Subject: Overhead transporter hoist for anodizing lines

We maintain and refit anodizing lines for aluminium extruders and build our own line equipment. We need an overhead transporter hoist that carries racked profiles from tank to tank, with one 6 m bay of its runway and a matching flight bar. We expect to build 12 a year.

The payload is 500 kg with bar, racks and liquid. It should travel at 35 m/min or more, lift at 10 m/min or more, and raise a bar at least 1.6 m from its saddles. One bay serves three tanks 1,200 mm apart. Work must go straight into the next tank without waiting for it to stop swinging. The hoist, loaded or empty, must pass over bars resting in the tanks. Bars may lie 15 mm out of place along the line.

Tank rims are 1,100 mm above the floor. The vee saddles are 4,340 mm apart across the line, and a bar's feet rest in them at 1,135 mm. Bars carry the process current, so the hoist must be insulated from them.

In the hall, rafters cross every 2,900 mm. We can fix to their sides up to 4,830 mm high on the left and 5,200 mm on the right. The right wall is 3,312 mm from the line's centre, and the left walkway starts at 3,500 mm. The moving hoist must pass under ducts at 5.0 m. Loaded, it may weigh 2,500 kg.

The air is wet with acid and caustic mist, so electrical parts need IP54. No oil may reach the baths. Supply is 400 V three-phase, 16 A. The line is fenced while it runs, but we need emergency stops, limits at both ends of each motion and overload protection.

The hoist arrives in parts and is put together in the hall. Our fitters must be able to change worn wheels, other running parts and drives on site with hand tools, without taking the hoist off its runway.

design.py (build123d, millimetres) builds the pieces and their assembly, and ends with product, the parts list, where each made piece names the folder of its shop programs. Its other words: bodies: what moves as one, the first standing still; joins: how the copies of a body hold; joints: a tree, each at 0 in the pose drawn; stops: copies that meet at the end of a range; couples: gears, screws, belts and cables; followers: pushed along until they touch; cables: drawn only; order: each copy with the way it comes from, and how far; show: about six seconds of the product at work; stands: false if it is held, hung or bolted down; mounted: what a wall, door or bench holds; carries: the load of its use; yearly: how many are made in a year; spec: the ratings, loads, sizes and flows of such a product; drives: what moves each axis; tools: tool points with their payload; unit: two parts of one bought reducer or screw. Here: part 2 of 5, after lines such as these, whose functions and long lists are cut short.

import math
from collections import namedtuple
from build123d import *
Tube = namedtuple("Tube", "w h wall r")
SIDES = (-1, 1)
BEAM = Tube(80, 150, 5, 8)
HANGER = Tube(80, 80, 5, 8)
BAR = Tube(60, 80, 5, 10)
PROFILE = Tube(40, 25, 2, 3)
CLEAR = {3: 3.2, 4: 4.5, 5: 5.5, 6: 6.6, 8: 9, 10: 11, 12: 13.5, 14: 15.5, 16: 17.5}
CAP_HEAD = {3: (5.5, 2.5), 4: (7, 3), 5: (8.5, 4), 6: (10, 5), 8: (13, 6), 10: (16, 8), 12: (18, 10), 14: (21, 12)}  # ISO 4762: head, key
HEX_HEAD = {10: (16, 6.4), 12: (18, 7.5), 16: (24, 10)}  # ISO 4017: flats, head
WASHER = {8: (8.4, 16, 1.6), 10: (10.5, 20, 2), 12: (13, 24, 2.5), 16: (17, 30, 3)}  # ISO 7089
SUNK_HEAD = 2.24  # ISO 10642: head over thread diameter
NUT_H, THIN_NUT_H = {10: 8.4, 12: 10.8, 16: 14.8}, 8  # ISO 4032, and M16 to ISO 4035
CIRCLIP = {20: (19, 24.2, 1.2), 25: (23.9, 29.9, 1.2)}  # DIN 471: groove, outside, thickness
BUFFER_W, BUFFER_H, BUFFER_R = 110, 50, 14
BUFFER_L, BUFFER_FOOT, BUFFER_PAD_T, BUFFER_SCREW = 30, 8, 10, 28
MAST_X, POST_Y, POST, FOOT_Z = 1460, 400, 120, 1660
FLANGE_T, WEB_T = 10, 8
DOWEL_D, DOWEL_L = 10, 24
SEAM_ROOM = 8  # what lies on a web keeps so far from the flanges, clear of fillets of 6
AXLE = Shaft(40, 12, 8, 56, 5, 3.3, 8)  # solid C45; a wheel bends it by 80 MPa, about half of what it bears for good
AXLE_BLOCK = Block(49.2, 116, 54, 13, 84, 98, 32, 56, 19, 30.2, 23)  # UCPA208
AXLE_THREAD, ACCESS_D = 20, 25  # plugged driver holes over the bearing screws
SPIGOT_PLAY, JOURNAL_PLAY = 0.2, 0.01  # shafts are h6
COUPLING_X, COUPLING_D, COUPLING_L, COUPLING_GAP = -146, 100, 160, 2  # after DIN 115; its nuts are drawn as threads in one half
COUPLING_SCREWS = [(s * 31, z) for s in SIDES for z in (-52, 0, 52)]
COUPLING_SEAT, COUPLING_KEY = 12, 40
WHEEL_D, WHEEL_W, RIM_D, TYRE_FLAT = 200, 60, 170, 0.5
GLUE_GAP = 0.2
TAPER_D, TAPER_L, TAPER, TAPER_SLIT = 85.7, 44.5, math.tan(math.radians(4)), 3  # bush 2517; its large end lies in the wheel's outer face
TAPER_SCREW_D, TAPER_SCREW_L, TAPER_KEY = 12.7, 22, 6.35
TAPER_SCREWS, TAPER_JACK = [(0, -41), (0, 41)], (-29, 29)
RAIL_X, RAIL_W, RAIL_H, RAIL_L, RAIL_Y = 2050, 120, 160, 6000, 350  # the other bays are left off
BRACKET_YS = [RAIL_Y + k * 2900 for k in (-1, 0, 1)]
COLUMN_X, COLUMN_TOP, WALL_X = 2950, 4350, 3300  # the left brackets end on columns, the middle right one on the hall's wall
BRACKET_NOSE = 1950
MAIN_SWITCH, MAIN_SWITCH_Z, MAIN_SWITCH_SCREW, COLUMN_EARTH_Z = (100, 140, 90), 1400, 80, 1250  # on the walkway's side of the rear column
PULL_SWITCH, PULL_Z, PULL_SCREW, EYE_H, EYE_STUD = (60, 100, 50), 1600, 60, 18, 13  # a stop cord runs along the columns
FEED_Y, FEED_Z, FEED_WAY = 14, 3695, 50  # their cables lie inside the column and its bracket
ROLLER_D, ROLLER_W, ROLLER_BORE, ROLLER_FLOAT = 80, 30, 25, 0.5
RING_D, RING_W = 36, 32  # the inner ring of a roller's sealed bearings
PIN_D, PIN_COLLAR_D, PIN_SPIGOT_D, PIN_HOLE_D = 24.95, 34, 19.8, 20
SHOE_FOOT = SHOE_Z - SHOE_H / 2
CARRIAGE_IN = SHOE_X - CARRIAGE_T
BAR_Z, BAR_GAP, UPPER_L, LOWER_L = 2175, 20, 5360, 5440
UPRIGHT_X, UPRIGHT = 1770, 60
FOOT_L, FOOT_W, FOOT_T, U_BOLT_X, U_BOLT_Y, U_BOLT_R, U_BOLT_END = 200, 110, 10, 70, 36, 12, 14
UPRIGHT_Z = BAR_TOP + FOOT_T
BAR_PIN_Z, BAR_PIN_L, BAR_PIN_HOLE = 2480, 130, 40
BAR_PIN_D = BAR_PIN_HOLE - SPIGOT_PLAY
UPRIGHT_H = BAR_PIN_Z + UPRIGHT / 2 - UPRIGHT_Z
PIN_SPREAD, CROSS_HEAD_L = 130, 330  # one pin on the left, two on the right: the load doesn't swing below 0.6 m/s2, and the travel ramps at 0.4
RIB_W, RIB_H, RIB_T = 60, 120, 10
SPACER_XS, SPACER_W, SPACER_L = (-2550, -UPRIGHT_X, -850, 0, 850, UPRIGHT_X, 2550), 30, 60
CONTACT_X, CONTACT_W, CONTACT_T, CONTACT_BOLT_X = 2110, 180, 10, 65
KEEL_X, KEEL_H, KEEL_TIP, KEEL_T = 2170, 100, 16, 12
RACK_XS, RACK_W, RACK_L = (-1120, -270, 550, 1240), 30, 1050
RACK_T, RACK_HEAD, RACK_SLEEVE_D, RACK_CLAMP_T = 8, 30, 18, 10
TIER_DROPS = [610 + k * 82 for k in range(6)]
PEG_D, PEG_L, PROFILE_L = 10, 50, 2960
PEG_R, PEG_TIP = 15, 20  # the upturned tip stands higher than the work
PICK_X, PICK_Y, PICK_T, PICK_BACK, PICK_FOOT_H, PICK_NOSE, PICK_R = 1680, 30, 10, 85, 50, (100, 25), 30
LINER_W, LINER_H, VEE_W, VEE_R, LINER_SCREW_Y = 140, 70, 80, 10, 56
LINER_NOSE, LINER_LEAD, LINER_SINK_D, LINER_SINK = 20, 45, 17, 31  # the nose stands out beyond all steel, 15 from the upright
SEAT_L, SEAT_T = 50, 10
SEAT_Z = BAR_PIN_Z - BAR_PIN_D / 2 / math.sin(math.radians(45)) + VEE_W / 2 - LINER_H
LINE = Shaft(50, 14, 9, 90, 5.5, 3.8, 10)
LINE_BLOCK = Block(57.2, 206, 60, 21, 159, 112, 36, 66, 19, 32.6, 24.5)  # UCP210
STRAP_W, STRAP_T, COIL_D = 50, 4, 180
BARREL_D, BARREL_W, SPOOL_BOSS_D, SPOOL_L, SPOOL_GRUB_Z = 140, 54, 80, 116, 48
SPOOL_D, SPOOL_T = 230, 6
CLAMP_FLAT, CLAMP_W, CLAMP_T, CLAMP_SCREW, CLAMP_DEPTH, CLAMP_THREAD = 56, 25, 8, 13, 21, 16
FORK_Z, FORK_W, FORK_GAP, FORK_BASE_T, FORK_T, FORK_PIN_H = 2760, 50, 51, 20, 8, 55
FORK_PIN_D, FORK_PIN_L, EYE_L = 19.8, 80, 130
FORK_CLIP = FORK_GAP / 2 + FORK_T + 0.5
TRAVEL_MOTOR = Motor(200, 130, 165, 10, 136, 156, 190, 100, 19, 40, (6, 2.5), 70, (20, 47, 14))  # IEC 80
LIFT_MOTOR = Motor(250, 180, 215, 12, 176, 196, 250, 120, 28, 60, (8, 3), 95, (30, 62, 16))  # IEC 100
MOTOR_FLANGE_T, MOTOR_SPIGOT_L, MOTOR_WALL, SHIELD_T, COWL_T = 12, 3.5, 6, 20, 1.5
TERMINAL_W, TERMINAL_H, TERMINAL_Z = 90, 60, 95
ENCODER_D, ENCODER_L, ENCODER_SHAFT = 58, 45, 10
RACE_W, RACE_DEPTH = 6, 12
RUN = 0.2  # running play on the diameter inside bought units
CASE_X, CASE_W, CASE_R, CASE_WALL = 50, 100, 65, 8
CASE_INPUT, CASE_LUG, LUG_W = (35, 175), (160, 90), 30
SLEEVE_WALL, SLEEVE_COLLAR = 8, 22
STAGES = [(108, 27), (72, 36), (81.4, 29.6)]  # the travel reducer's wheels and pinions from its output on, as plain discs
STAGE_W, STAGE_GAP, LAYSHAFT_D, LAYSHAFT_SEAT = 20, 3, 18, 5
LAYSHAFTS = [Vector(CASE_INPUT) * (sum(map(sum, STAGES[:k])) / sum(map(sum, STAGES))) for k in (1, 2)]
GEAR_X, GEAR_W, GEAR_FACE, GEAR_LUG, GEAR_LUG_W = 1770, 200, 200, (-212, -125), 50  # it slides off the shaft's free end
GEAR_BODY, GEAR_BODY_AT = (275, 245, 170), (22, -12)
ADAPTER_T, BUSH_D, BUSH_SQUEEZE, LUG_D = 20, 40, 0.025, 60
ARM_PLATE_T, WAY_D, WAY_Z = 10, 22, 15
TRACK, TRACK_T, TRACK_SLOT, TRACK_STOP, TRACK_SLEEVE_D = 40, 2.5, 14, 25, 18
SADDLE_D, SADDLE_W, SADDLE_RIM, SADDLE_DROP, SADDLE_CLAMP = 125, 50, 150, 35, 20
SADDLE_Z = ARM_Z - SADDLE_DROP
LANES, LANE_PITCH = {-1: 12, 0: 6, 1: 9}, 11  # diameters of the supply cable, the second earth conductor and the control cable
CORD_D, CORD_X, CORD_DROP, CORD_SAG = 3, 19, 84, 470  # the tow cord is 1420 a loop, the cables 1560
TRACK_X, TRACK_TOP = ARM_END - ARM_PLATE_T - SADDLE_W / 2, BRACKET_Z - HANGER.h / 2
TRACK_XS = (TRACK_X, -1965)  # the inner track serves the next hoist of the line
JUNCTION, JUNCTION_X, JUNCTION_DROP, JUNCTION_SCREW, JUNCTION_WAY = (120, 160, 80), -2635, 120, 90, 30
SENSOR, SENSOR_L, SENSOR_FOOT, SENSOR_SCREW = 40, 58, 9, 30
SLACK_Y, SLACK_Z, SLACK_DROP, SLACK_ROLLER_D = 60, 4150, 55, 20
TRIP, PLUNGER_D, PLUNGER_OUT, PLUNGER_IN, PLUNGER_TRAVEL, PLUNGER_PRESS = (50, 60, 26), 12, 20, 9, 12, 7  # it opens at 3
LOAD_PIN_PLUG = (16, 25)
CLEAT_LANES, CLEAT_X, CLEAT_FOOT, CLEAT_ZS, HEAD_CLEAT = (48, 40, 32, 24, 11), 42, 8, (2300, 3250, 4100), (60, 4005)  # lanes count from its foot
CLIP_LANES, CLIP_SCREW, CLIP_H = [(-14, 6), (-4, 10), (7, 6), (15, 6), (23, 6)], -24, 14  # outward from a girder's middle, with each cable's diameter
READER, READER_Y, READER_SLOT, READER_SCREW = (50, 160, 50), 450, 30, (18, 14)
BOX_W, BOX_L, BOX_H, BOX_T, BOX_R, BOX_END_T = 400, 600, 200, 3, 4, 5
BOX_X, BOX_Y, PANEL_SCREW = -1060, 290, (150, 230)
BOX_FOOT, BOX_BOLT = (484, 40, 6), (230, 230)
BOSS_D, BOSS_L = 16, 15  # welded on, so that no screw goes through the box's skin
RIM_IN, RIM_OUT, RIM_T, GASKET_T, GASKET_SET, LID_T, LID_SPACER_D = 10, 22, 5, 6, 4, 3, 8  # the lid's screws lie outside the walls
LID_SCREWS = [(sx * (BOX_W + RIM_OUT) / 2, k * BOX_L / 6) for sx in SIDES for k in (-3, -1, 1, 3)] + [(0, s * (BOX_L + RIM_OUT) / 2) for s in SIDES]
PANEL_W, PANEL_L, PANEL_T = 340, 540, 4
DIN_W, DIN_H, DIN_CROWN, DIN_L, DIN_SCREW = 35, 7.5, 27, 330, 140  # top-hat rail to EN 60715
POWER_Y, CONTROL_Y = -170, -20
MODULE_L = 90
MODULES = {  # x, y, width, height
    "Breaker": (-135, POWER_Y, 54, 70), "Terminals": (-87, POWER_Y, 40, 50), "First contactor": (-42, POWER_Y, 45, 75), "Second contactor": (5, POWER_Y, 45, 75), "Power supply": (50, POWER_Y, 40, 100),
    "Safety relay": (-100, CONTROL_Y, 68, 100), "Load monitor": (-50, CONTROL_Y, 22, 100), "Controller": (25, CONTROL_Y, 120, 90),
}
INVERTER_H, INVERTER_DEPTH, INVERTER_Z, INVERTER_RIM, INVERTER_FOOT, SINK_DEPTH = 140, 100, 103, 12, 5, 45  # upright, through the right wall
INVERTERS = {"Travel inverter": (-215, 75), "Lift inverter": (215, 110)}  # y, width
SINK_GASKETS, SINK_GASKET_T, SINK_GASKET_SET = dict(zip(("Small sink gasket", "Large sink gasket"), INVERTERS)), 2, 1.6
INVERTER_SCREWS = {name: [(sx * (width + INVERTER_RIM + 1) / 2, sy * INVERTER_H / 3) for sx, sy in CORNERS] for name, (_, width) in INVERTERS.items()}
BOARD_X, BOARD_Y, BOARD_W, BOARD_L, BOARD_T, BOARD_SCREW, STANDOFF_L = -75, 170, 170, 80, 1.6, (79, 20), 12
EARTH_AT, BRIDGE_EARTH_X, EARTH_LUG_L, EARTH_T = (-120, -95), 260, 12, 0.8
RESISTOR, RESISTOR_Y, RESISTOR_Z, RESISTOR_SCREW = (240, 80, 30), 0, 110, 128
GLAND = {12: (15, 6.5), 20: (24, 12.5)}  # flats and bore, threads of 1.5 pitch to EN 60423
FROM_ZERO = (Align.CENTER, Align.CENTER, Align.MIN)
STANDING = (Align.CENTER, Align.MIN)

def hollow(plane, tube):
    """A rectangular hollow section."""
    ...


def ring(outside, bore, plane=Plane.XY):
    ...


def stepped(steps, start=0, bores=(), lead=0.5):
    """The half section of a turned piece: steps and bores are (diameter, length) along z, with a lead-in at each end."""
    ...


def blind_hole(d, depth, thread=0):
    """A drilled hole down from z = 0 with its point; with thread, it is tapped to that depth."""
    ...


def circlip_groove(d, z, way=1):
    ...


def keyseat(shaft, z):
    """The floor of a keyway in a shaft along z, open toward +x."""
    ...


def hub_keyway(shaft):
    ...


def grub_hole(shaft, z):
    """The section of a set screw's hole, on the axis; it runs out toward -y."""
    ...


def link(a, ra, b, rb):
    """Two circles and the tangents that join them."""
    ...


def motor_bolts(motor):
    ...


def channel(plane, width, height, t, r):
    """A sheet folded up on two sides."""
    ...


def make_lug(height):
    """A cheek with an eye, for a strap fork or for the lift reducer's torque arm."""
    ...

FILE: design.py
def make_pickup_cheek():
    """Reaches out under the flight bar's pin, so that the empty hoist can pass below it."""
    reach, drop = PICK_X + SEAT_L / 2 - CARRIAGE_IN, SHOE_FOOT - SEAT_Z + SEAT_T
    with BuildPart() as piece:
        with BuildSketch(Plane.XZ) as outline:
            Polygon((0, 0), (-PICK_BACK, 0), (-PICK_BACK, -drop), (PICK_FOOT_H - PICK_BACK, -drop - PICK_FOOT_H), (reach - PICK_NOSE[0], -drop - PICK_FOOT_H), (reach, -drop - PICK_NOSE[1]), (reach, -drop), (0, -drop), align=None)
            fillet(outline.vertices().sort_by_distance((0, -drop))[0], PICK_R)
        extrude(amount=PICK_T / 2, both=True)
    return piece.part


def make_pickup_seat():
    with BuildPart() as piece:
        with BuildSketch():
            RectangleRounded(SEAT_L, LINER_W, SEAT_T / 2)
        extrude(amount=-SEAT_T)
        with GridLocations(0, 2 * LINER_SCREW_Y, 1, 2):
            Hole(8 / 2)
    return piece.part


def make_vee_liner():
    """The vee centres the pin, the tapered nose the upright; both insulate the hoist from the process current."""
    with BuildPart() as piece:
        with BuildSketch(Plane.YZ.offset(-SEAT_L / 2)) as outline:
            Rectangle(LINER_W, LINER_H, align=STANDING)
            Polygon((0, LINER_H - VEE_W / 2), (VEE_W / 2, LINER_H), (-VEE_W / 2, LINER_H), align=None, mode=Mode.SUBTRACT)
            fillet(outline.vertices().group_by(Axis.Y)[1], VEE_R)
        extrude(amount=SEAT_L + LINER_NOSE)
        with BuildSketch():
            Polygon((SEAT_L / 2, LINER_W / 2), (SEAT_L / 2 + LINER_NOSE, LINER_W / 2 - LINER_LEAD), (SEAT_L / 2 + LINER_NOSE, LINER_W / 2), align=None)
            mirror(about=Plane.XZ)
        extrude(amount=LINER_H, dir=(0, 0, 1), mode=Mode.SUBTRACT)
        with Locations((0, 0, LINER_H)), GridLocations(0, 2 * LINER_SCREW_Y, 1, 2):
            CounterBoreHole(CLEAR[8] / 2, LINER_SINK_D / 2, LINER_SINK)
    return piece.part


def make_fork_base():
    with BuildPart() as piece:
        Box(FORK_GAP, FORK_W, FORK_BASE_T, align=FROM_ZERO)
        Hole(16 / 2)
    return piece.part


def make_fork_cheek():
    return make_lug(FORK_PIN_H)


def make_fork_pin():
    with BuildPart() as piece:
        revolve(stepped([(FORK_PIN_D, FORK_PIN_L)], -FORK_PIN_L / 2), Axis.Z)
        for s in SIDES:
            add(circlip_groove(20, s * FORK_CLIP, s), mode=Mode.SUBTRACT)
    return piece.part


# Wheels and spools


def taper_section(bore, length):
    """The half section of the taper bush's cone, inward from the wheel's outer face."""
    out, face = TAPER_D / 2, WHEEL_W / 2
    with BuildSketch(Plane.XZ) as section:
        Polygon((bore / 2, face), (out, face), (out - TAPER * length, face - length), (bore / 2, face - length), align=None)
    return section.sketch


def make_wheel_hub():
    """A taper bush clamps it on the axle, so that it comes off with hand tools."""
    with BuildPart() as piece:
        revolve(stepped([(RIM_D - GLUE_GAP, WHEEL_W)], -WHEEL_W / 2, lead=1), Axis.Z)
        revolve(taper_section(0, WHEEL_W), Axis.Z, mode=Mode.SUBTRACT)
        with Locations(*[(x, y, WHEEL_W / 2) for x, y in (*TAPER_SCREWS, TAPER_JACK)]):
            Hole(TAPER_SCREW_D / 2, TAPER_SCREW_L)
    return piece.part


def make_spool_hub():
    boss = (SPOOL_BOSS_D - SPIGOT_PLAY, (SPOOL_L - BARREL_W) / 2)
    flat = Plane((-CLAMP_FLAT, 0, 0), x_dir=(0, 0, 1), z_dir=(-1, 0, 0))
    with BuildPart() as piece:
        revolve(stepped([boss, (BARREL_D, BARREL_W), boss], -SPOOL_L / 2, [(LINE.d, SPOOL_L)], lead=1), Axis.Z)
        split(bisect_by=flat, keep=Keep.BOTTOM)
        extrude(hub_keyway(LINE), SPOOL_L, both=True, mode=Mode.SUBTRACT)
        extrude(grub_hole(LINE, SPOOL_GRUB_Z), -SPOOL_BOSS_D, mode=Mode.SUBTRACT)
        with Locations(flat), GridLocations(2 * CLAMP_SCREW, 0, 2, 1):
            add(blind_hole(8, CLAMP_DEPTH, CLAMP_THREAD), mode=Mode.SUBTRACT)
    return piece.part


def make_spool_flange():
    with BuildPart() as piece:
        extrude(ring(SPOOL_D, SPOOL_BOSS_D), SPOOL_T / 2, both=True)
    return piece.part


def make_strap_clamp():
    with BuildPart() as piece:
        Box(STRAP_W, CLAMP_T, CLAMP_W)
        with Locations(Plane.XZ.offset(CLAMP_T / 2)), GridLocations(2 * CLAMP_SCREW, 0, 2, 1):
            CounterSinkHole(CLEAR[8] / 2, SUNK_HEAD * 8 / 2, counter_sink_angle=90)
    return piece.part


# Flight bar


def make_bar_rail(length):
    with BuildPart() as piece:
        extrude(hollow(Plane.YZ, BAR), length / 2, both=True)
        with Locations(Plane.XZ), GridLocations(2 * CONTACT_X, 0, 2, 1), GridLocations(2 * CONTACT_BOLT_X, 0, 2, 1):
            Hole(CLEAR[10] / 2)
    return piece.part


def make_bar_spacer():
    with BuildPart() as piece:
        Box(SPACER_L, SPACER_W, BAR_GAP)
    return piece.part


def make_contact_plate():
    with BuildPart() as piece:
        with BuildSketch(Plane.XZ):
            RectangleRounded(CONTACT_W, 2 * BAR.h + BAR_GAP, CONTACT_T / 2)
            with GridLocations(2 * CONTACT_BOLT_X, BAR.h + BAR_GAP, 2, 2):
                Circle(CLEAR[10] / 2, mode=Mode.SUBTRACT)
        extrude(amount=CONTACT_T / 2, both=True)
    return piece.part


def make_keel():
    """Finds the vee of the tank's saddle."""
    with BuildPart() as piece:
        with BuildSketch(Plane.YZ):
            Polygon((-BAR.w / 2 - CONTACT_T, 0), (-KEEL_TIP / 2, -KEEL_H), (KEEL_TIP / 2, -KEEL_H), (BAR.w / 2 + CONTACT_T, 0), align=None)
        extrude(amount=KEEL_T / 2, both=True)
    return piece.part


def make_upright():
    with BuildPart() as piece:
        Box(UPRIGHT, UPRIGHT, UPRIGHT_H, align=FROM_ZERO)
        with Locations(Plane.YZ), Locations((0, BAR_PIN_Z - UPRIGHT_Z)):
            Hole(BAR_PIN_HOLE / 2)
    return piece.part


def make_short_upright():
    with BuildPart() as piece:
        Box(UPRIGHT, UPRIGHT, UPRIGHT_H - UPRIGHT, align=FROM_ZERO)
    return piece.part


def make_cross_head():
    with BuildPart() as piece:
        Box(UPRIGHT, CROSS_HEAD_L, UPRIGHT)
        with Locations(Plane.YZ), GridLocations(2 * PIN_SPREAD, 0, 2, 1):
            Hole(BAR_PIN_HOLE / 2)
    return piece.part


def make_upright_foot():
    with BuildPart() as piece:
        with BuildSketch():
            RectangleRounded(FOOT_L, FOOT_W, FOOT_T / 2)
            with GridLocations(2 * U_BOLT_X, 2 * U_BOLT_Y, 2, 2):
                Circle(CLEAR[10] / 2, mode=Mode.SUBTRACT)
        extrude(amount=FOOT_T)
    return piece.part


def make_upright_rib():
    with BuildPart() as piece:
        with BuildSketch(Plane.XZ):
            Polygon((0, 0), (RIB_W, 0), (RIB_W, RIB_T), (RIB_T, RIB_H), (0, RIB_H), align=None)
        extrude(amount=RIB_T / 2, both=True)
    return piece.part


def make_lifting_pin():
    """Goes through the upright at its full diameter, and is welded only at its tail, where nothing bends it."""
    with BuildPart() as piece:
        revolve(stepped([(BAR_PIN_D, UPRIGHT + BAR_PIN_L)], -UPRIGHT, lead=1), Axis.Z)
    return piece.part


def make_rack_rod():
    """Clamped on both rails by a bolt through their gap; a sleeve on the lower rail sets its height."""
    with BuildPart() as piece:
        with Locations((0, 0, -RACK_L)):
            Box(RACK_W, RACK_T, RACK_L + RACK_SLEEVE_D / 2 + RACK_HEAD, align=FROM_ZERO)
        with Locations(Plane.XZ):
            with Locations(*[(0, -drop) for drop in TIER_DROPS]):
                Hole((PEG_D + SPIGOT_PLAY) / 2)
            with Locations((0, RACK_SLEEVE_D / 2)):
                Hole(CLEAR[10] / 2)
    return piece.part


def make_rack_clamp():
    with BuildPart() as piece:
        Box(RACK_W, 2 * RACK_HEAD, RACK_CLAMP_T, align=FROM_ZERO)
        Hole(10 / 2)
    return piece.part


def make_rack_peg():
    with BuildPart() as piece:
        with BuildLine(Plane.YZ) as path:
            FilletPolyline((0, 0), (0, PEG_L + PEG_R), (PEG_R + PEG_TIP, PEG_L + PEG_R), radius=PEG_R)
        with BuildSketch():
            Circle(PEG_D / 2)
        sweep(path=path.wire())
    return piece.part


def make_work_profile():
    with BuildPart() as piece:
        extrude(hollow(Plane.YZ, PROFILE), PROFILE_L / 2, both=True)
    return piece.part


# Control box


def make_box_shell():
    with BuildPart() as piece:
        extrude(channel(Plane.XZ, BOX_W, BOX_H, BOX_T, BOX_R), BOX_L / 2 - BOX_END_T, both=True)
        for name, (y, width) in INVERTERS.items():
            with Locations(Plane.YZ.offset(BOX_W / 2)), Locations((y, INVERTER_Z)):
                Box(width + 1, INVERTER_H + 1, 2 * BOX_T, mode=Mode.SUBTRACT)
                with Locations(*INVERTER_SCREWS[name]):
                    Hole(4 / 2, BOX_T)
    return piece.part


def make_box_foot():
    with BuildPart() as piece:
        Box(*BOX_FOOT, align=FROM_ZERO)
        with GridLocations(2 * BOX_BOLT[0], 0, 2, 1):
            Hole(CLEAR[5] / 2)
    return piece.part


def make_box_boss():
    with BuildPart() as piece:
        extrude(ring(BOSS_D, 4), BOSS_L)
    return piece.part


def make_box_end(glands):
    with BuildPart() as piece:
        with BuildSketch(Plane.XZ) as outline:
            Rectangle(BOX_W, BOX_H, align=STANDING)
            fillet(outline.vertices().group_by(Axis.Y)[0], BOX_R + BOX_T)
            for x, z, thread in glands.values():
                with Locations((x, z)):
                    Circle(thread / 2, mode=Mode.SUBTRACT)
        extrude(amount=BOX_END_T / 2, both=True)
    return piece.part


def make_box_frame(thickness, hole):
    with BuildPart() as piece:
        with BuildSketch():
            RectangleRounded(BOX_W + 2 * RIM_OUT, BOX_L + 2 * RIM_OUT, RIM_IN)
            RectangleRounded(BOX_W - 2 * RIM_IN, BOX_L - 2 * RIM_IN, BOX_R, mode=Mode.SUBTRACT)
        extrude(amount=thickness)
        with Locations(*LID_SCREWS):
            Hole(hole / 2)
    return piece.part


def make_box_rim():
    return make_box_frame(RIM_T, 5)


def make_box_gasket():
    return make_box_frame(GASKET_T, LID_SPACER_D + 1)


def make_sink_gasket(inverter):
    """Seals an inverter's flange on the box; it is drawn free, and the screws squeeze it by a fifth."""
    width = INVERTERS[inverter][1]
    with BuildPart() as piece:
        with BuildSketch():
            RectangleRounded(width + 2 * INVERTER_RIM, INVERTER_H + 2 * INVERTER_RIM, 4)
            Rectangle(width + 1, INVERTER_H + 1, mode=Mode.SUBTRACT)
            with Locations(*INVERTER_SCREWS[inverter]):
                Circle(CLEAR[4] / 2, mode=Mode.SUBTRACT)
        extrude(amount=SINK_GASKET_T / 2, both=True)
    return piece.part


def make_box_lid():
    with BuildPart() as piece:
        with BuildSketch():
            RectangleRounded(BOX_W + 2 * RIM_OUT, BOX_L + 2 * RIM_OUT, RIM_IN)
        extrude(amount=LID_T)
        with Locations(*LID_SCREWS):
            Hole(CLEAR[5] / 2)
    return piece.part


def make_panel():
    with BuildPart() as piece:
        with BuildSketch():
            RectangleRounded(PANEL_W, PANEL_L, BOX_R)
        extrude(amount=-PANEL_T)
        with GridLocations(2 * PANEL_SCREW[0], 2 * PANEL_SCREW[1], 2, 2):
            Hole(CLEAR[4] / 2)
        with Locations(EARTH_AT, *[(s * DIN_SCREW, y) for s in SIDES for y in (POWER_Y, CONTROL_Y)]):
            Hole(4 / 2)
        with Locations((BOARD_X, BOARD_Y)), GridLocations(BOARD_SCREW[0], 2 * BOARD_SCREW[1], 3, 2):
            Hole(4.2 / 2)  # for self-clinching standoffs M3
    return piece.part


def make_lid_spacer():
    with BuildPart() as piece:
        extrude(ring(LID_SPACER_D, 5.3), GASKET_SET)
    return piece.part


def make_sensor_board():
    with BuildPart() as piece:
        Box(BOARD_W, BOARD_L, BOARD_T, align=FROM_ZERO)
        with GridLocations(BOARD_SCREW[0], 2 * BOARD_SCREW[1], 3, 2):
            Hole(CLEAR[3] / 2)
    return piece.part


# Bought drive parts


def make_keyed_shaft(shaft, length):
    """Ground shafting with a keyway all along, cut to length; it is painted once all is fitted."""
    with BuildPart() as piece:
        revolve(stepped([(shaft.d - JOURNAL_PLAY, length)], lead=1), Axis.Z)
        with Locations((shaft.d / 2, 0, length / 2)):
            Box(2 * shaft.seat, shaft.key_w, length, mode=Mode.SUBTRACT)
    return piece.part


def roller_race(play=0):
    """A guide roller's inner ring with its two rows of balls as a plain collar."""
    row = RING_W / 2 + play
    return stepped([(RING_D + play, (RING_W - row) / 2), (RING_D + row / 2, row), (RING_D + play, (RING_W - row) / 2)], -RING_W / 2, lead=0)


def make_roller():
    with BuildPart() as piece:
        revolve(stepped([(ROLLER_D, ROLLER_W)], -ROLLER_W / 2, lead=1), Axis.Z)
        revolve(roller_race(RUN), Axis.Z, mode=Mode.SUBTRACT)
    return piece.part


def make_roller_ring():
    with BuildPart() as piece:
        revolve(roller_race(), Axis.Z)
        Hole(ROLLER_BORE / 2)
    return piece.part


def make_axle_bearing():
    b = AXLE_BLOCK
    with BuildPart() as piece:
        with BuildSketch():
            Circle(b.ring_d / 2)
            Polygon((-b.ring_d / 2, 0), (b.ring_d / 2, 0), (b.length / 2, b.height - b.foot), (-b.length / 2, b.height - b.foot), align=None)
        extrude(amount=b.ring_w / 2, both=True)
        with Locations((0, b.height - b.foot / 2)):
            Box(b.length, b.foot, b.width)
        revolve(raceway(b, RUN), Axis.Z, mode=Mode.SUBTRACT)
        with Locations(Plane.XZ.offset(-b.height)), GridLocations(b.bolts, 0, 2, 1):
            Hole(14 / 2, AXLE_THREAD)
    return piece.part


def make_lift_bearing():
    b = LINE_BLOCK
    with BuildPart() as piece:
        with BuildSketch():
            Circle(b.ring_d / 2)
            Rectangle(b.ring_d, b.height, align=(Align.CENTER, Align.MAX))
        extrude(amount=b.ring_w / 2, both=True)
        with BuildSketch(Plane.XZ.offset(b.height)):
            RectangleRounded(b.length, b.width, b.foot / 2)
            with GridLocations(b.bolts, 0, 2, 1):
                SlotOverall(25, 20, mode=Mode.SUBTRACT)
        extrude(amount=-b.foot)
        revolve(raceway(b, RUN), Axis.Z, mode=Mode.SUBTRACT)
    return piece.part


def raceway(block, play=0):
    """A bearing insert's inner ring with its row of balls as a plain collar."""
    row = block.ring_w / 2 + play
    return stepped([(block.inner_d + play, block.back - row / 2), (block.inner_d + row, row), (block.inner_d + play, block.front - row / 2)], -block.back, lead=0)


def make_inner_ring(block, shaft, way):
    with BuildPart() as piece:
        revolve(raceway(block), Axis.Z)
        Hole(shaft.d / 2)
        extrude(grub_hole(shaft, block.grub_z), way * block.inner_d, mode=Mode.SUBTRACT)
    return piece.part


def make_tyre():
    with BuildPart() as piece:
        extrude(ring(WHEEL_D, RIM_D), WHEEL_W / 2, both=True)
        chamfer(piece.edges().filter_by(GeomType.CIRCLE).group_by(SortBy.RADIUS)[-1], 3)
    return piece.part


def make_taper_bush():
    # Its two screws are drawn as one with it; one of them, turned into the third hole, forces it off
    with BuildPart() as piece:
        revolve(taper_section(AXLE.d - JOURNAL_PLAY, TAPER_L), Axis.Z)
        extrude(hub_keyway(AXLE), WHEEL_W, both=True, mode=Mode.SUBTRACT)
        Box(TAPER_D, TAPER_SLIT, 2 * WHEEL_W, align=(Align.MAX, Align.CENTER, Align.CENTER), mode=Mode.SUBTRACT)
        with Locations((*TAPER_JACK, WHEEL_W / 2)):
            Hole(TAPER_SCREW_D / 2, TAPER_SCREW_L)
        with Locations(*[(x, y, WHEEL_W / 2) for x, y in TAPER_SCREWS]):
            Cylinder(TAPER_SCREW_D / 2, TAPER_SCREW_L, align=(Align.CENTER, Align.CENTER, Align.MAX))
        with BuildSketch(Plane.XY.offset(WHEEL_W / 2)), Locations(*TAPER_SCREWS):
            RegularPolygon(TAPER_KEY / 2, 6, major_radius=False)
        extrude(amount=-TAPER_SCREW_L / 3, mode=Mode.SUBTRACT)
    return piece.part


def make_coupling_half(side):
    """The keyed shell is tapped; the screws' heads lie in the pockets of the cap."""
    with BuildPart() as piece:
        revolve(stepped([(COUPLING_D, COUPLING_L)], -COUPLING_L / 2, [(AXLE.d - JOURNAL_PLAY, COUPLING_L)], lead=1), Axis.Z)
        split(bisect_by=Plane((side * COUPLING_GAP / 2, 0, 0), z_dir=(side, 0, 0)))
        with BuildSketch(Plane.YZ.offset(-COUPLING_SEAT if side < 0 else 1.5 * COUPLING_SEAT)):
            with Locations(*[(2 * y, z) for y, z in COUPLING_SCREWS]):
                RectangleRounded(84, 32, 8)
        extrude(amount=side * COUPLING_D, mode=Mode.SUBTRACT)
        with Locations(Plane.YZ), Locations(*COUPLING_SCREWS):
            Hole((CLEAR[10] if side < 0 else 10) / 2)
        if side > 0:
            extrude(hub_keyway(AXLE), COUPLING_L, both=True, mode=Mode.SUBTRACT)
    return piece.part


def make_key(shaft):
    with BuildPart() as piece:
        extrude(keyseat(shaft, 0), shaft.key_h)
    return piece.part


def make_travel_reducer():
    m = TRAVEL_MOTOR
    with BuildPart() as piece:
        extrude(link((0, 0), CASE_R, CASE_INPUT, m.flange / 2), CASE_W)
        fillet(piece.faces().sort_by(Axis.Z)[-1].edges(), CASE_WALL / 2)
        extrude(link((CASE_INPUT[0], CASE_LUG[1]), LUG_D, CASE_LUG, LUG_D / 2), LUG_W)
        with BuildSketch(Plane.XY.offset(CASE_WALL)):
            add(link((0, 0), CASE_R - CASE_WALL, CASE_INPUT, m.flange / 2 - CASE_WALL))
        extrude(amount=CASE_W - CASE_WALL - ADAPTER_T, mode=Mode.SUBTRACT)
        Hole((AXLE.d + RUN) / 2 + SLEEVE_WALL)
        with Locations(CASE_LUG):
            Hole(BUSH_D / 2)
        with BuildSketch(Plane.XY.offset(CASE_WALL - LAYSHAFT_SEAT)), Locations(*LAYSHAFTS):
            Circle((LAYSHAFT_D + RUN) / 2)
        extrude(amount=CASE_W - CASE_WALL - ADAPTER_T + 2 * LAYSHAFT_SEAT, mode=Mode.SUBTRACT)
        with Locations((*CASE_INPUT, CASE_W)):
            Hole(m.spigot / 2, MOTOR_SPIGOT_L + 0.5)
            Hole((m.shaft + RUN) / 2 + SLEEVE_WALL, ADAPTER_T)
            with Locations((0, 0, -RACE_DEPTH)):
                Cylinder((m.shaft + RUN) / 2 + SLEEVE_WALL + RACE_W, RACE_W + RUN, mode=Mode.SUBTRACT)
            with Locations(*motor_bolts(m)):
                Hole(m.bolt / 2, ADAPTER_T)
    return piece.part


def make_lift_reducer():
    m, face = LIFT_MOTOR, Plane.YZ.offset(GEAR_FACE)
    with BuildPart() as piece:
        with Locations(GEAR_BODY_AT):
            Box(*GEAR_BODY)
        fillet(piece.edges().filter_by(Axis.Z), 45)
        fillet(piece.edges().filter_by(Plane.XY), CASE_WALL)
        Cylinder(CASE_R, GEAR_W)
        extrude(link((0, -CASE_R / 2), 1.5 * CASE_R, GEAR_LUG, LUG_D / 2), GEAR_LUG_W / 2, both=True)
        for d, length in ((m.flange, ADAPTER_T), (2 * CASE_R, 3 * ADAPTER_T)):
            with BuildSketch(face):
                Circle(d / 2)
            extrude(amount=-length)
        with BuildSketch(), Locations(GEAR_BODY_AT):
            RectangleRounded(GEAR_BODY[0] - 2 * CASE_WALL, GEAR_BODY[1] - 2 * CASE_WALL, 45 - CASE_WALL)
        extrude(amount=GEAR_BODY[2] / 2 - CASE_WALL, both=True, mode=Mode.SUBTRACT)
        Hole((LINE.d + RUN) / 2 + SLEEVE_WALL)
        with Locations(GEAR_LUG):
            Hole(BUSH_D / 2)
        with Locations(face):
            Hole(m.spigot / 2, MOTOR_SPIGOT_L + 0.5)
            Hole((m.shaft + RUN) / 2 + SLEEVE_WALL, 3 * ADAPTER_T)
            with Locations((0, 0, -RACE_DEPTH)):
                Cylinder((m.shaft + RUN) / 2 + SLEEVE_WALL + RACE_W, RACE_W + RUN, mode=Mode.SUBTRACT)
            with Locations(*motor_bolts(m)):
                Hole(m.bolt / 2, ADAPTER_T)
    return piece.part


def make_travel_output():
    """The hollow shaft with its wheel, between shoulders at the case's walls."""
    d, room = AXLE.d + 2 * SLEEVE_WALL, CASE_W - CASE_WALL - ADAPTER_T - RUN
    steps = [(d, CASE_WALL + RUN / 2), (d + 6, STAGE_GAP), (STAGES[0][0], STAGE_W), (d + 6, room - STAGE_GAP - STAGE_W), (d, ADAPTER_T + RUN / 2 + SLEEVE_COLLAR)]
    with BuildPart() as piece:
        revolve(stepped(steps, 0, [(AXLE.d, CASE_W + SLEEVE_COLLAR)]), Axis.Z)
        extrude(hub_keyway(AXLE), CASE_W + SLEEVE_COLLAR, mode=Mode.SUBTRACT)
        extrude(grub_hole(AXLE, CASE_W + SLEEVE_COLLAR / 2), d, mode=Mode.SUBTRACT)
    return piece.part


def make_layshaft(stage):
    """The pinion of one stage and the wheel of the next."""
    end, step = LAYSHAFT_SEAT + STAGE_GAP - RUN / 2, STAGE_W + STAGE_GAP
    steps = [(LAYSHAFT_D, end + stage * step), (STAGES[stage][1], step), (STAGES[stage + 1][0], STAGE_W), (LAYSHAFT_D, end + (1 - stage) * step)]
    with BuildPart() as piece:
        revolve(stepped(steps, CASE_WALL + STAGE_GAP - end), Axis.Z)
    return piece.part


def make_lift_output():
    # The hollow shaft with its bevel wheel; the helical stages are left out
    d, room = LINE.d + 2 * SLEEVE_WALL, GEAR_BODY[2] / 2 - CASE_WALL - RUN / 2
    mesh = LIFT_MOTOR.shaft / 2 + SLEEVE_WALL + 1
    steps = [(d, GEAR_W / 2 - room), (d + 12, room + mesh), (190, 30), (d + 12, room - mesh - 30), (d, GEAR_W / 2 - room + SLEEVE_COLLAR)]
    with BuildPart() as piece:
        revolve(stepped(steps, -GEAR_W / 2, [(LINE.d, GEAR_W + SLEEVE_COLLAR)]), Axis.Z)
        extrude(hub_keyway(LINE), GEAR_W, both=True, mode=Mode.SUBTRACT)
        extrude(grub_hole(LINE, (GEAR_W + SLEEVE_COLLAR) / 2), -d, mode=Mode.SUBTRACT)
    return piece.part


def make_reducer_input(motor, length, pinion):
    """The pinion shaft, bored and keyed for the motor's shaft end; z = 0 is the motor's flange."""
    sleeve = (motor.shaft + 2 * SLEEVE_WALL, length - STAGE_W - MOTOR_SPIGOT_L - 1)
    with BuildPart() as piece:
        revolve(stepped([(pinion, STAGE_W), sleeve], -length, [(0, length - motor.stub), (motor.shaft + RUN / 4, motor.stub)]), Axis.Z)
        extrude(ring(sleeve[0] + 2 * RACE_W, sleeve[0], Plane.XY.offset(-RACE_DEPTH)), RACE_W / 2, both=True)
        with BuildSketch():
            Rectangle(motor.shaft / 2 + motor.key[1] + 0.3, motor.key[0], align=(Align.MIN, Align.CENTER))
        extrude(amount=-motor.stub, mode=Mode.SUBTRACT)
    return piece.part


def make_motor_frame(m):
    seat, room = m.bearing[1], m.core - 2 * MOTOR_WALL
    with BuildPart() as piece:
        revolve(stepped([(m.spigot, MOTOR_SPIGOT_L), (m.flange, MOTOR_FLANGE_T), (m.core, m.length - MOTOR_FLANGE_T)], -MOTOR_SPIGOT_L), Axis.Z)
        with BuildSketch(Plane.XY.offset(2 * SHIELD_T)):
            with Locations(*[Rot(0, 0, a) * Pos(m.fins / 2, 0) for a in range(0, 360, 15) if a % 90 != 45]):
                Rectangle((m.fins - m.core) / 2 + 1, 3, align=(Align.MAX, Align.CENTER))
            Circle(m.fins / 2, mode=Mode.INTERSECT)
        extrude(amount=m.length - 2 * SHIELD_T - 1)
        with BuildSketch(Plane.YZ), Locations((0, TERMINAL_Z)):
            RectangleRounded(TERMINAL_W, TERMINAL_W, 8)
        extrude(amount=m.core / 2 + TERMINAL_H)
        revolve(stepped([(seat, MOTOR_SPIGOT_L + SHIELD_T), (room, m.length - 2 * SHIELD_T), (seat, SHIELD_T)], -MOTOR_SPIGOT_L, lead=0), Axis.Z, mode=Mode.SUBTRACT)
        with Locations(*motor_bolts(m)):
            Hole(CLEAR[m.bolt] / 2, MOTOR_FLANGE_T)
    return piece.part


def make_stator(m):
    head, room = 22, m.core - 2 * MOTOR_WALL
    stack = m.length - 2 * (SHIELD_T + MOTOR_WALL + head)
    with BuildPart() as piece:
        revolve(stepped([(room - 12, head), (room, stack), (room - 12, head)], SHIELD_T + MOTOR_WALL, [(m.rotor + 8, head), (m.rotor + 0.6, stack), (m.rotor + 8, head)], lead=4), Axis.Z)
    return piece.part


def make_rotor(m):
    """Shaft end with its key, cage, brake disc, fan and the encoder's stub."""
    d, neck = m.bearing[0], 28
    steps = [(m.shaft, m.stub), (d, SHIELD_T + RUN), (d + 6, neck - RUN), (m.rotor, m.length - 2 * (SHIELD_T + neck)), (d + 6, neck - RUN), (d, SHIELD_T + RUN + 0.5)]
    steps += [(m.core - 40, 8), (d, m.tail - 20), (ENCODER_SHAFT, 40)]
    with BuildPart() as piece:
        revolve(stepped(steps, -m.stub), Axis.Z)
        with BuildSketch(Plane.YZ), Locations((0, -m.stub / 2 - 2)):
            SlotOverall(m.stub - 10, m.key[0], rotation=90)
        extrude(amount=m.shaft / 2 + m.key[1])
        with BuildSketch(Plane.XY.offset(m.length + m.tail - 38)), PolarLocations(0, 7):
            Rectangle(m.core / 2, 3, align=(Align.MIN, Align.CENTER))
        extrude(amount=24)
    return piece.part


def make_motor_bearing(m):
    bore, outside, width = m.bearing
    with BuildPart() as piece:
        extrude(ring(outside, bore + RUN / 2), width / 2, both=True)
    return piece.part


def make_brake(m):
    with BuildPart() as piece:
        revolve(stepped([(m.core - 16, m.tail - 45)], 0, [(m.core - 34, 9), (m.bearing[0] + 6, m.tail)]), Axis.Z)
    return piece.part


def make_fan_cowl(m):
    with BuildPart() as piece:
        with Locations((0, 0, -SHIELD_T)):
            Cylinder(m.fins / 2 + COWL_T, m.tail + SHIELD_T, align=FROM_ZERO)
        fillet(piece.edges().sort_by(Axis.Z)[-1], 8)
        offset(amount=-COWL_T, openings=piece.faces().sort_by(Axis.Z)[0])
        with BuildSketch(Plane.XY.offset(m.tail)):
            Circle(ENCODER_SHAFT)
            with PolarLocations((m.core + ENCODER_D) / 4, 16):
                SlotOverall((m.core - ENCODER_D) / 2 - 8, 7)
        extrude(amount=-COWL_T, mode=Mode.SUBTRACT)
    return piece.part


def make_motor_encoder():
    with BuildPart() as piece:
        revolve(stepped([(ENCODER_D, ENCODER_L)], 0, [(ENCODER_SHAFT + RUN, 32)], lead=1), Axis.Z)
    return piece.part


def encoder_sleeve(shaft, play=0):
    d = shaft.d + 2 * SLEEVE_WALL + play
    return stepped([(d, CASE_W / 2 - play / 2), (d + 30, 4 + play), (d, CASE_W / 2 - 4 - play / 2 + SLEEVE_COLLAR)], lead=0)


def make_shaft_case(shaft, lug):
    """The case of the position encoder or of the geared limit switch: it rides on its shaft, and an arm keeps it from turning."""
    with BuildPart() as piece:
        revolve(stepped([(shaft.d + 70, CASE_W)], lead=4), Axis.Z)
        extrude(link((0, 0), LUG_D / 2, lug, LUG_D / 2), LUG_W)
        revolve(encoder_sleeve(shaft, RUN), Axis.Z, mode=Mode.SUBTRACT)
        with Locations(lug):
            Hole(BUSH_D / 2)
    return piece.part


def make_encoder_sleeve(shaft, way):
    with BuildPart() as piece:
        revolve(encoder_sleeve(shaft), Axis.Z)
        Hole(shaft.d / 2)
        extrude(grub_hole(shaft, CASE_W + SLEEVE_COLLAR / 2), way * shaft.d, mode=Mode.SUBTRACT)
    return piece.part


def make_load_pin():
    """Measures the reducer's reaction, and with it the pull of both straps."""
    with BuildPart() as piece:
        add(make_fork_pin())
        with Locations((0, 0, FORK_PIN_L / 2)):
            Cylinder(LOAD_PIN_PLUG[0] / 2, LOAD_PIN_PLUG[1], align=FROM_ZERO)
    return piece.part


def make_bush(length):
    with BuildPart() as piece:
        revolve(stepped([(BUSH_D * (1 + BUSH_SQUEEZE), length)], 0, [(FORK_PIN_D * (1 - BUSH_SQUEEZE), length)], lead=1), Axis.Z)
    return piece.part


def make_strap_coil():
    layer = STRAP_T - 0.1
    with BuildPart() as piece:
        with BuildSketch():
            for k, d in enumerate(range(BARREL_D, COIL_D - STRAP_T, STRAP_T)):
                with BuildSketch(mode=Mode.PRIVATE) as half_turn:
                    add(ring(d + 2 * layer, d))
                    Rectangle(2 * COIL_D, COIL_D, align=STANDING, mode=Mode.INTERSECT)
                with Locations((-STRAP_T / 2 * (k % 2), 0)):
                    add(half_turn.sketch, rotation=180 * k)
            with Locations((-CLAMP_FLAT, -CLAMP_W)):
                Rectangle(STRAP_T, CLAMP_W + math.sqrt((BARREL_D / 2) ** 2 - CLAMP_FLAT**2) + 0.5, align=(Align.MAX, Align.MIN))
        extrude(amount=STRAP_W / 2, both=True)
        with Locations(Plane.YZ.offset(-CLAMP_FLAT)), GridLocations(0, 2 * CLAMP_SCREW, 1, 2):
            Hole(CLEAR[8] / 2, STRAP_T)
    return piece.part


def make_strap_eye():
    """The strap's end, folded round the fork's pin and sewn."""
    with BuildPart() as piece:
        with BuildSketch():
            add(link((0, 0), PIN_HOLE_D / 2 + STRAP_T, (0, 2 * PIN_HOLE_D), STRAP_T - 1))
            Rectangle(2 * STRAP_T, EYE_L, align=STANDING)
            Circle(PIN_HOLE_D / 2, mode=Mode.SUBTRACT)
        extrude(amount=STRAP_W / 2, both=True)
    return piece.part


def make_buffer():
    with BuildPart() as piece:
        with BuildSketch():
            RectangleRounded(BUFFER_W, BUFFER_H, BUFFER_R)
        extrude(amount=BUFFER_L)
        fillet(piece.edges().group_by(Axis.Z)[-1], 5)
        with Locations((0, 0, BUFFER_L)), GridLocations(2 * BUFFER_SCREW, 0, 2, 1):
            CounterBoreHole(CLEAR[8] / 2, 15 / 2, BUFFER_L - BUFFER_FOOT)
    return piece.part


def make_bumper(d, height, thread, stud):
    with BuildPart() as piece:
        revolve(stepped([(thread, stud), (d, height)], -stud), Axis.Z)
    return piece.part


# Bought electrical parts


def make_festoon_track():
    with BuildPart() as piece:
        with BuildSketch(Plane.XZ):
            add(hollow(Plane.XY, Tube(TRACK, TRACK, TRACK_T, TRACK_T + 1)))
            with Locations((0, -TRACK / 2)):
                Rectangle(TRACK_SLOT, TRACK / 2, mode=Mode.SUBTRACT)
        extrude(amount=RAIL_L / 2, both=True)
        with Locations(*[(0, y - RAIL_Y, TRACK / 2) for y in BRACKET_YS]):
            Hole(CLEAR[8] / 2, TRACK_T)
        with Locations(Plane.YZ), GridLocations(RAIL_L - 2 * TRACK_STOP, 0, 2, 1):
            Hole(CLEAR[10] / 2)
    return piece.part


def make_left_bracket():
    with BuildPart() as piece:
        extrude(hollow(Plane.YZ, HANGER), COLUMN_X - BRACKET_NOSE)
        with Locations(*[(-x - BRACKET_NOSE, 0, -HANGER.h / 2) for x in TRACK_XS]):
            Hole(8 / 2, HANGER.wall)
        with Locations(*[(-JUNCTION_X - s * JUNCTION_WAY - BRACKET_NOSE, -s * FEED_Y, -HANGER.h / 2) for s in SIDES]):
            Hole(WAY_D / 2, HANGER.wall)  # cable ways at the rear, drains elsewhere
    return piece.part


def saddle_lanes():
    """The room of the three cables round a saddle, under its clamp."""
    with BuildPart() as cutter:
        for side, d in LANES.items():
            extrude(ring(SADDLE_D + 2 * d + 2, SADDLE_D, Plane.XY.offset(side * LANE_PITCH)), (d + 1) / 2, both=True)
    return cutter.part


def make_cable_saddle():
    """A drum with a clamp over the cables, and one below it for the tow cord."""
    with BuildPart() as piece:
        revolve(stepped([(SADDLE_RIM, 4), (SADDLE_D, SADDLE_W - 8), (SADDLE_RIM, 4)], -SADDLE_W / 2, [(CLEAR[10], SADDLE_W)]), Axis.Z)
        with Locations((0, SADDLE_D / 2 + SADDLE_CLAMP / 2 - 1)):
            Box(SADDLE_CLAMP, SADDLE_CLAMP + 2, SADDLE_W - 2)
        with Locations((0, 3 - CORD_DROP, CORD_X)):
            Box(10, 20, 10)
        with Locations(Plane.YZ), Locations((-CORD_DROP, CORD_X)):
            Hole((CORD_D + 1) / 2, 6)
        add(saddle_lanes(), mode=Mode.SUBTRACT)
    return piece.part


def make_trolley():
    wheel_d, wheel_w = TRACK - 2 * TRACK_T - 0.5, 9
    axle = TRACK_TOP - TRACK + TRACK_T + wheel_d / 2 - SADDLE_Z
    with BuildPart() as piece:
        add(make_cable_saddle())
        with BuildSketch():
            Polygon((-15, SADDLE_D / 4), (15, SADDLE_D / 4), (40, axle + 8), (-40, axle + 8), align=None)
        extrude(amount=2, both=True)
        add(saddle_lanes(), mode=Mode.SUBTRACT)
        with Locations(*[(s * 28, axle) for s in SIDES]):
            Cylinder(4, TRACK - 4 * TRACK_T)
            with Locations(*[(0, 0, s * (TRACK / 2 - TRACK_T - 0.6 - wheel_w / 2)) for s in SIDES]):
                Cylinder(wheel_d / 2, wheel_w)
    return piece.part


def make_eared_case(size, screw_at, screw, foot):
    """A closed case that stands on z = 0, with a fixing ear at each end along y."""
    with BuildPart() as piece:
        with BuildSketch():
            RectangleRounded(size[0], size[1], 4)
        extrude(amount=size[2])
        chamfer(piece.edges().group_by(Axis.Z)[-1], 1.5)
        with BuildSketch():
            RectangleRounded(30, 2 * screw_at + 4 * screw, 4)
            with GridLocations(0, 2 * screw_at, 1, 2):
                Circle(CLEAR[screw] / 2, mode=Mode.SUBTRACT)
        extrude(amount=foot)
    return piece.part


def make_junction_box():
    return make_eared_case(JUNCTION, JUNCTION_SCREW, 5, SENSOR_FOOT)


def make_sensor():
    return make_eared_case((SENSOR, SENSOR, SENSOR_L), SENSOR_SCREW, 5, SENSOR_FOOT)


def make_brake_resistor():
    with BuildPart() as piece:
        add(make_eared_case((RESISTOR[1], RESISTOR[0], RESISTOR[2]), RESISTOR_SCREW, 4, INVERTER_FOOT))
        with Locations((0, 0, RESISTOR[2])), GridLocations(10, 0, 7, 1):
            Box(5, RESISTOR[0], 10, mode=Mode.SUBTRACT)
    return piece.part

def make_inverter(name):
    """z = 0 is the face of its flange; the heat sink's fins stand upright in the open."""
    width = INVERTERS[name][1]
    with BuildPart() as piece:
        with BuildSketch():
            RectangleRounded(width + 2 * INVERTER_RIM, INVERTER_H + 2 * INVERTER_RIM, 4)
            with Locations(*INVERTER_SCREWS[name]):
                Circle(CLEAR[4] / 2, mode=Mode.SUBTRACT)
        extrude(amount=INVERTER_FOOT)
        with GridLocations(9, 0, width // 9, 1):
            Box(3, INVERTER_H, INVERTER_FOOT + SINK_DEPTH, align=FROM_ZERO)
        with Locations((0, 0, -INVERTER_DEPTH)):
            Box(width, INVERTER_H, INVERTER_DEPTH, align=FROM_ZERO)
            Box(50, 60, 4, mode=Mode.SUBTRACT)  # keypad
    return piece.part


def make_stop_button():
    with BuildPart() as piece:
        add(make_eared_case((80, SENSOR + 4, 45), SENSOR_SCREW, 4, SENSOR_FOOT))
        revolve(stepped([(22, 18), (40, 14)], 43, lead=2), Axis.Z)
    return piece.part


def make_main_switch():
    with BuildPart() as piece:
        add(make_eared_case(MAIN_SWITCH, MAIN_SWITCH_SCREW, 5, SENSOR_FOOT))
        with Locations((0, 0, MAIN_SWITCH[2])):
            Cylinder(32, 10, align=FROM_ZERO)
            Box(14, 60, 30, align=FROM_ZERO)
        with Locations(Plane.YZ), Locations((20, MAIN_SWITCH[2] + 20)):
            Hole(8 / 2, 8)  # for a padlock
    return piece.part


def make_pull_switch():
    with BuildPart() as piece:
        add(make_eared_case(PULL_SWITCH, PULL_SCREW, 5, SENSOR_FOOT))
        revolve(stepped([(22, 18), (40, 14)], PULL_SWITCH[2] - 2, lead=2), Axis.Z)
        with BuildSketch(Plane.YZ), Locations((0, EYE_H)):
            Circle(8)
        extrude(amount=PULL_SWITCH[0])
    return piece.part


def make_slack_switch():
    # The roller is sprung against the taut strap, and swings through when it slackens; lever and case are drawn as one
    roller = ((STRAP_T + SLACK_ROLLER_D) / 2 - SLACK_Y, -SLACK_DROP)
    with BuildPart() as piece:
        add(make_sensor())
        with BuildSketch(Plane.XY.offset(SENSOR_L)):
            add(link((0, 0), 10, roller, 8))
        extrude(amount=6)
        with Locations((*roller, SENSOR_L + 6)):
            Cylinder(SLACK_ROLLER_D / 2, STRAP_W / 2, align=FROM_ZERO)
    return piece.part


def make_travel_limit():
    with BuildPart() as piece:
        Box(*TRIP)
        with Locations((0, 0, -TRIP[2] / 2)):
            Hole((PLUNGER_D + RUN) / 2, PLUNGER_IN + PLUNGER_TRAVEL)
        with Locations(Plane.YZ.offset(TRIP[0] / 2)), GridLocations(2 * READER_SCREW[0], 0, 2, 1):
            Hole(5 / 2, 12)
    return piece.part


def make_limit_plunger():
    # Its roller is drawn as a round end
    with BuildPart() as piece:
        with BuildSketch(Plane.XY.offset(PLUNGER_IN)):
            Circle(PLUNGER_D / 2)
        extrude(amount=PLUNGER_D / 2 - PLUNGER_IN - PLUNGER_OUT)
        with Locations((0, 0, PLUNGER_D / 2 - PLUNGER_OUT)):
            Sphere(PLUNGER_D / 2)
    return piece.part


def make_station_reader():
    with BuildPart() as piece:
        Box(*READER)
        with Locations((0, 0, 10 - READER[2] / 2)):
            Box(READER_SLOT, READER[1], READER[2], mode=Mode.SUBTRACT)
        with Locations(Plane.YZ.offset(READER[0] / 2)), Locations(*[(s * READER_SCREW[0], READER_SCREW[1]) for s in SIDES]):
            Hole(5 / 2, 12)
    return piece.part


def make_din_rail():
    with BuildPart() as piece:
        with BuildSketch(Plane.YZ):
            Rectangle(DIN_CROWN, DIN_H, align=STANDING)
            with Locations((0, DIN_H - 1)):
                Rectangle(DIN_W, 1, align=STANDING)
            with Locations((0, 1)):
                Rectangle(DIN_CROWN - 2, DIN_H, align=STANDING, mode=Mode.SUBTRACT)
        extrude(amount=DIN_L / 2, both=True)
        with GridLocations(2 * DIN_SCREW, 0, 2, 1):
            Hole(CLEAR[4] / 2)
    return piece.part


def make_module(name):
    """A rail-mounted unit; two barbed feet catch under the rail's lips."""
    width, height = MODULES[name][2:]
    foot = [(0, 0), (0, -1), (-0.6, -1), (0, -5), (1.5, -5), (1.5, 0)]
    with BuildPart() as piece:
        with BuildSketch(Plane.YZ) as side:
            Polygon(*[(DIN_W / 2 + y, z) for y, z in foot], align=None)
            mirror(about=Plane.YZ)
            Rectangle(MODULE_L, height, align=STANDING)
            chamfer(side.vertices().group_by(Axis.Y)[-1], 4)
        extrude(amount=width / 2, both=True)
    return piece.part


def make_gland(thread):
    flats, bore = GLAND[thread]
    with BuildPart() as piece:
        revolve(stepped([(thread, 8), (flats - 1, 22)], -8, lead=1), Axis.Z)
        for z, height in ((0, 4), (9, 8)):
            with BuildSketch(Plane.XY.offset(z)):
                RegularPolygon(flats / 2, 6, major_radius=False)
            extrude(amount=height)
        Hole(bore / 2)
    return piece.part


def make_earth_lug():
    with BuildPart() as piece:
        extrude(link((0, 0), 4, (EARTH_LUG_L, 0), 3), EARTH_T)
        Hole(CLEAR[4] / 2)
        extrude(ring(6, 4, Plane((EARTH_LUG_L, 0, 0))), 8)
    return piece.part


def make_lock_washer():
    with BuildPart() as piece:
        with BuildSketch():
            add(ring(8, 4.3))
            with PolarLocations(4, 11):
                Rectangle(2, 0.6, mode=Mode.SUBTRACT)
        extrude(amount=EARTH_T)
    return piece.part


def make_cleat():
    """A comb for five sensor cables, on a foot with one screw; its heel is cut back for the post's seam."""
    corner = POST / 2 - FLANGE_T
    with BuildPart() as piece:
        with BuildSketch(Plane.XZ):
            with Locations((CLEAT_X / 2, 0)):
                Rectangle(CLEAT_X + 14, CLEAT_FOOT, align=STANDING)
            with Locations((CLEAT_X, 0)):
                RectangleRounded(14, CLEAT_LANES[0] + 7, 2, align=STANDING)
            with Locations(*[(CLEAT_X + 5, lane) for lane in CLEAT_LANES]):
                SlotCenterToCenter(10, 5, mode=Mode.SUBTRACT)
            Polygon((corner - SEAM_ROOM, 0), (corner, 0), (corner, SEAM_ROOM), align=None, mode=Mode.SUBTRACT)
        extrude(amount=8, both=True)
        Hole(CLEAR[5] / 2)
    return piece.part


def make_cable_clip():
    with BuildPart() as piece:
        with BuildSketch(Plane.YZ) as side:
            with Locations((CLIP_SCREW - 7, 0)):
                Rectangle(60, CLIP_H, align=Align.MIN)
            fillet(side.vertices().group_by(Axis.Y)[-1], 2)
            for lane, d in CLIP_LANES:
                with Locations((lane, 0)):
                    SlotOverall(2 * d, d, rotation=90, mode=Mode.SUBTRACT)
        extrude(amount=8, both=True)
        with Locations((0, CLIP_SCREW)):
            Hole(CLEAR[5] / 2)
    return piece.part


def make_cable_bush():
    with BuildPart() as piece:
        revolve(stepped([(CLEAR[10] + 0.4, FLANGE_T)], 0, [(5, FLANGE_T)]), Axis.Z)
    return piece.part


def make_hole_plug():
    with BuildPart() as piece:
        revolve(stepped([(ACCESS_D + 1.2, 2), (ACCESS_D, BEAM.wall), (ACCESS_D + 4, 1.5)], -BEAM.wall - 2, [(ACCESS_D - 3, BEAM.wall + 2)]), Axis.Z)
    return piece.part


def make_grommet(wall):
    with BuildPart() as piece:
        revolve(stepped([(WAY_D + 6, 2), (WAY_D, wall), (WAY_D + 2, 2)], -2, [(14, wall + 4)]), Axis.Z)
    return piece.part


# Fasteners


def socket(flats, z):
    with BuildSketch(Plane.XY.offset(z)) as hexagon:
        RegularPolygon(flats / 2, 6, major_radius=False)
    return hexagon.sketch


def make_cap_screw(d, length):
    head, key = CAP_HEAD[d]
    with BuildPart() as piece:
        revolve(stepped([(d, length), (head, d)], -length, lead=0.4), Axis.Z)
        extrude(socket(key, d), -0.55 * d, mode=Mode.SUBTRACT)
    return piece.part


def make_sunk_screw(d, length):
    head = SUNK_HEAD * d
    with BuildPart() as piece:
        with BuildSketch(Plane.XZ):
            Polygon((0, 0), (0, -length), (d / 2, -length), (d / 2, (d - head) / 2), (head / 2, 0), align=None)
        revolve(axis=Axis.Z)
        extrude(socket(0.6 * d, 0), -0.4 * d, mode=Mode.SUBTRACT)
    return piece.part


def make_set_screw(d):
    with BuildPart() as piece:
        revolve(stepped([(d, d)], -d), Axis.Z)
        extrude(socket(d / 2, 0), -0.4 * d, mode=Mode.SUBTRACT)
    return piece.part


def make_bolt(d, length):
    with BuildPart() as piece:
        extrude(socket(HEX_HEAD[d][0], 0), HEX_HEAD[d][1])
        Cylinder(d / 2, length, align=(Align.CENTER, Align.CENTER, Align.MAX))
    return piece.part


def make_u_bolt():
    """z = 0 is the underside of the rail that it goes round."""
    d, top = 10, BAR.h + FOOT_T + U_BOLT_END
    with BuildPart() as piece:
        with BuildLine(Plane.YZ) as path:
            FilletPolyline((-U_BOLT_Y, top), (-U_BOLT_Y, -d / 2), (U_BOLT_Y, -d / 2), (U_BOLT_Y, top), radius=U_BOLT_R)
        with BuildSketch(Plane.XY.offset(top)), Locations((0, -U_BOLT_Y)):
            Circle(d / 2)
        sweep(path=path.wire())
    return piece.part


def make_cord_eye():
    with BuildPart() as piece:
        revolve(stepped([(8, EYE_STUD), (20, 6)], -EYE_STUD), Axis.Z)
        with Locations(Plane.YZ), Locations((0, EYE_H)):
            Torus(EYE_H - 4.5, 4)
    return piece.part


def make_nut(d, height):
    with BuildPart() as piece:
        extrude(socket(HEX_HEAD[d][0], 0), height)
        Hole(d / 2)
    return piece.part


def make_locking_nut(d):
    with BuildPart() as piece:
        extrude(socket(HEX_HEAD[d][0], 0), NUT_H[d])
        Cylinder(0.65 * d, NUT_H[d] + 0.3 * d, align=FROM_ZERO)
        Hole(d / 2)
    return piece.part


def make_washer(d):
    bore, outside, thickness = WASHER[d]
    with BuildPart() as piece:
        extrude(ring(outside, bore), thickness)
    return piece.part


def make_circlip(d):
    groove, outside, thickness = CIRCLIP[d]
    with BuildPart() as piece:
        with BuildSketch():
            add(ring(outside, groove))
            with Locations((0, outside / 2 - 1)), GridLocations(7, 0, 2, 1):
                Circle(2)
                Circle(1, mode=Mode.SUBTRACT)
            Rectangle(3.2, outside, align=STANDING, mode=Mode.SUBTRACT)
        extrude(amount=thickness)
    return piece.part


def make_dowel():
    with BuildPart() as piece:
        revolve(stepped([(DOWEL_D, DOWEL_L)], lead=1), Axis.Z)
    return piece.part


def make_standoff():
    with BuildPart() as piece:
        extrude(ring(4.2, 3), STANDOFF_L)
    return piece.part


# Where the copies stand

X, Y, Z = Vector(1, 0, 0), Vector(0, 1, 0), Vector(0, 0, 1)


def turn(side):
    """A half turn for the left or the front copy."""
    return Rot(0, 0, 0 if side > 0 else 180)


def across(x, y, z, side=1):
    """The piece's z points across the line, to that side, and its y up."""
    return Plane((x, y, z), x_dir=Y * side, z_dir=X * side).location
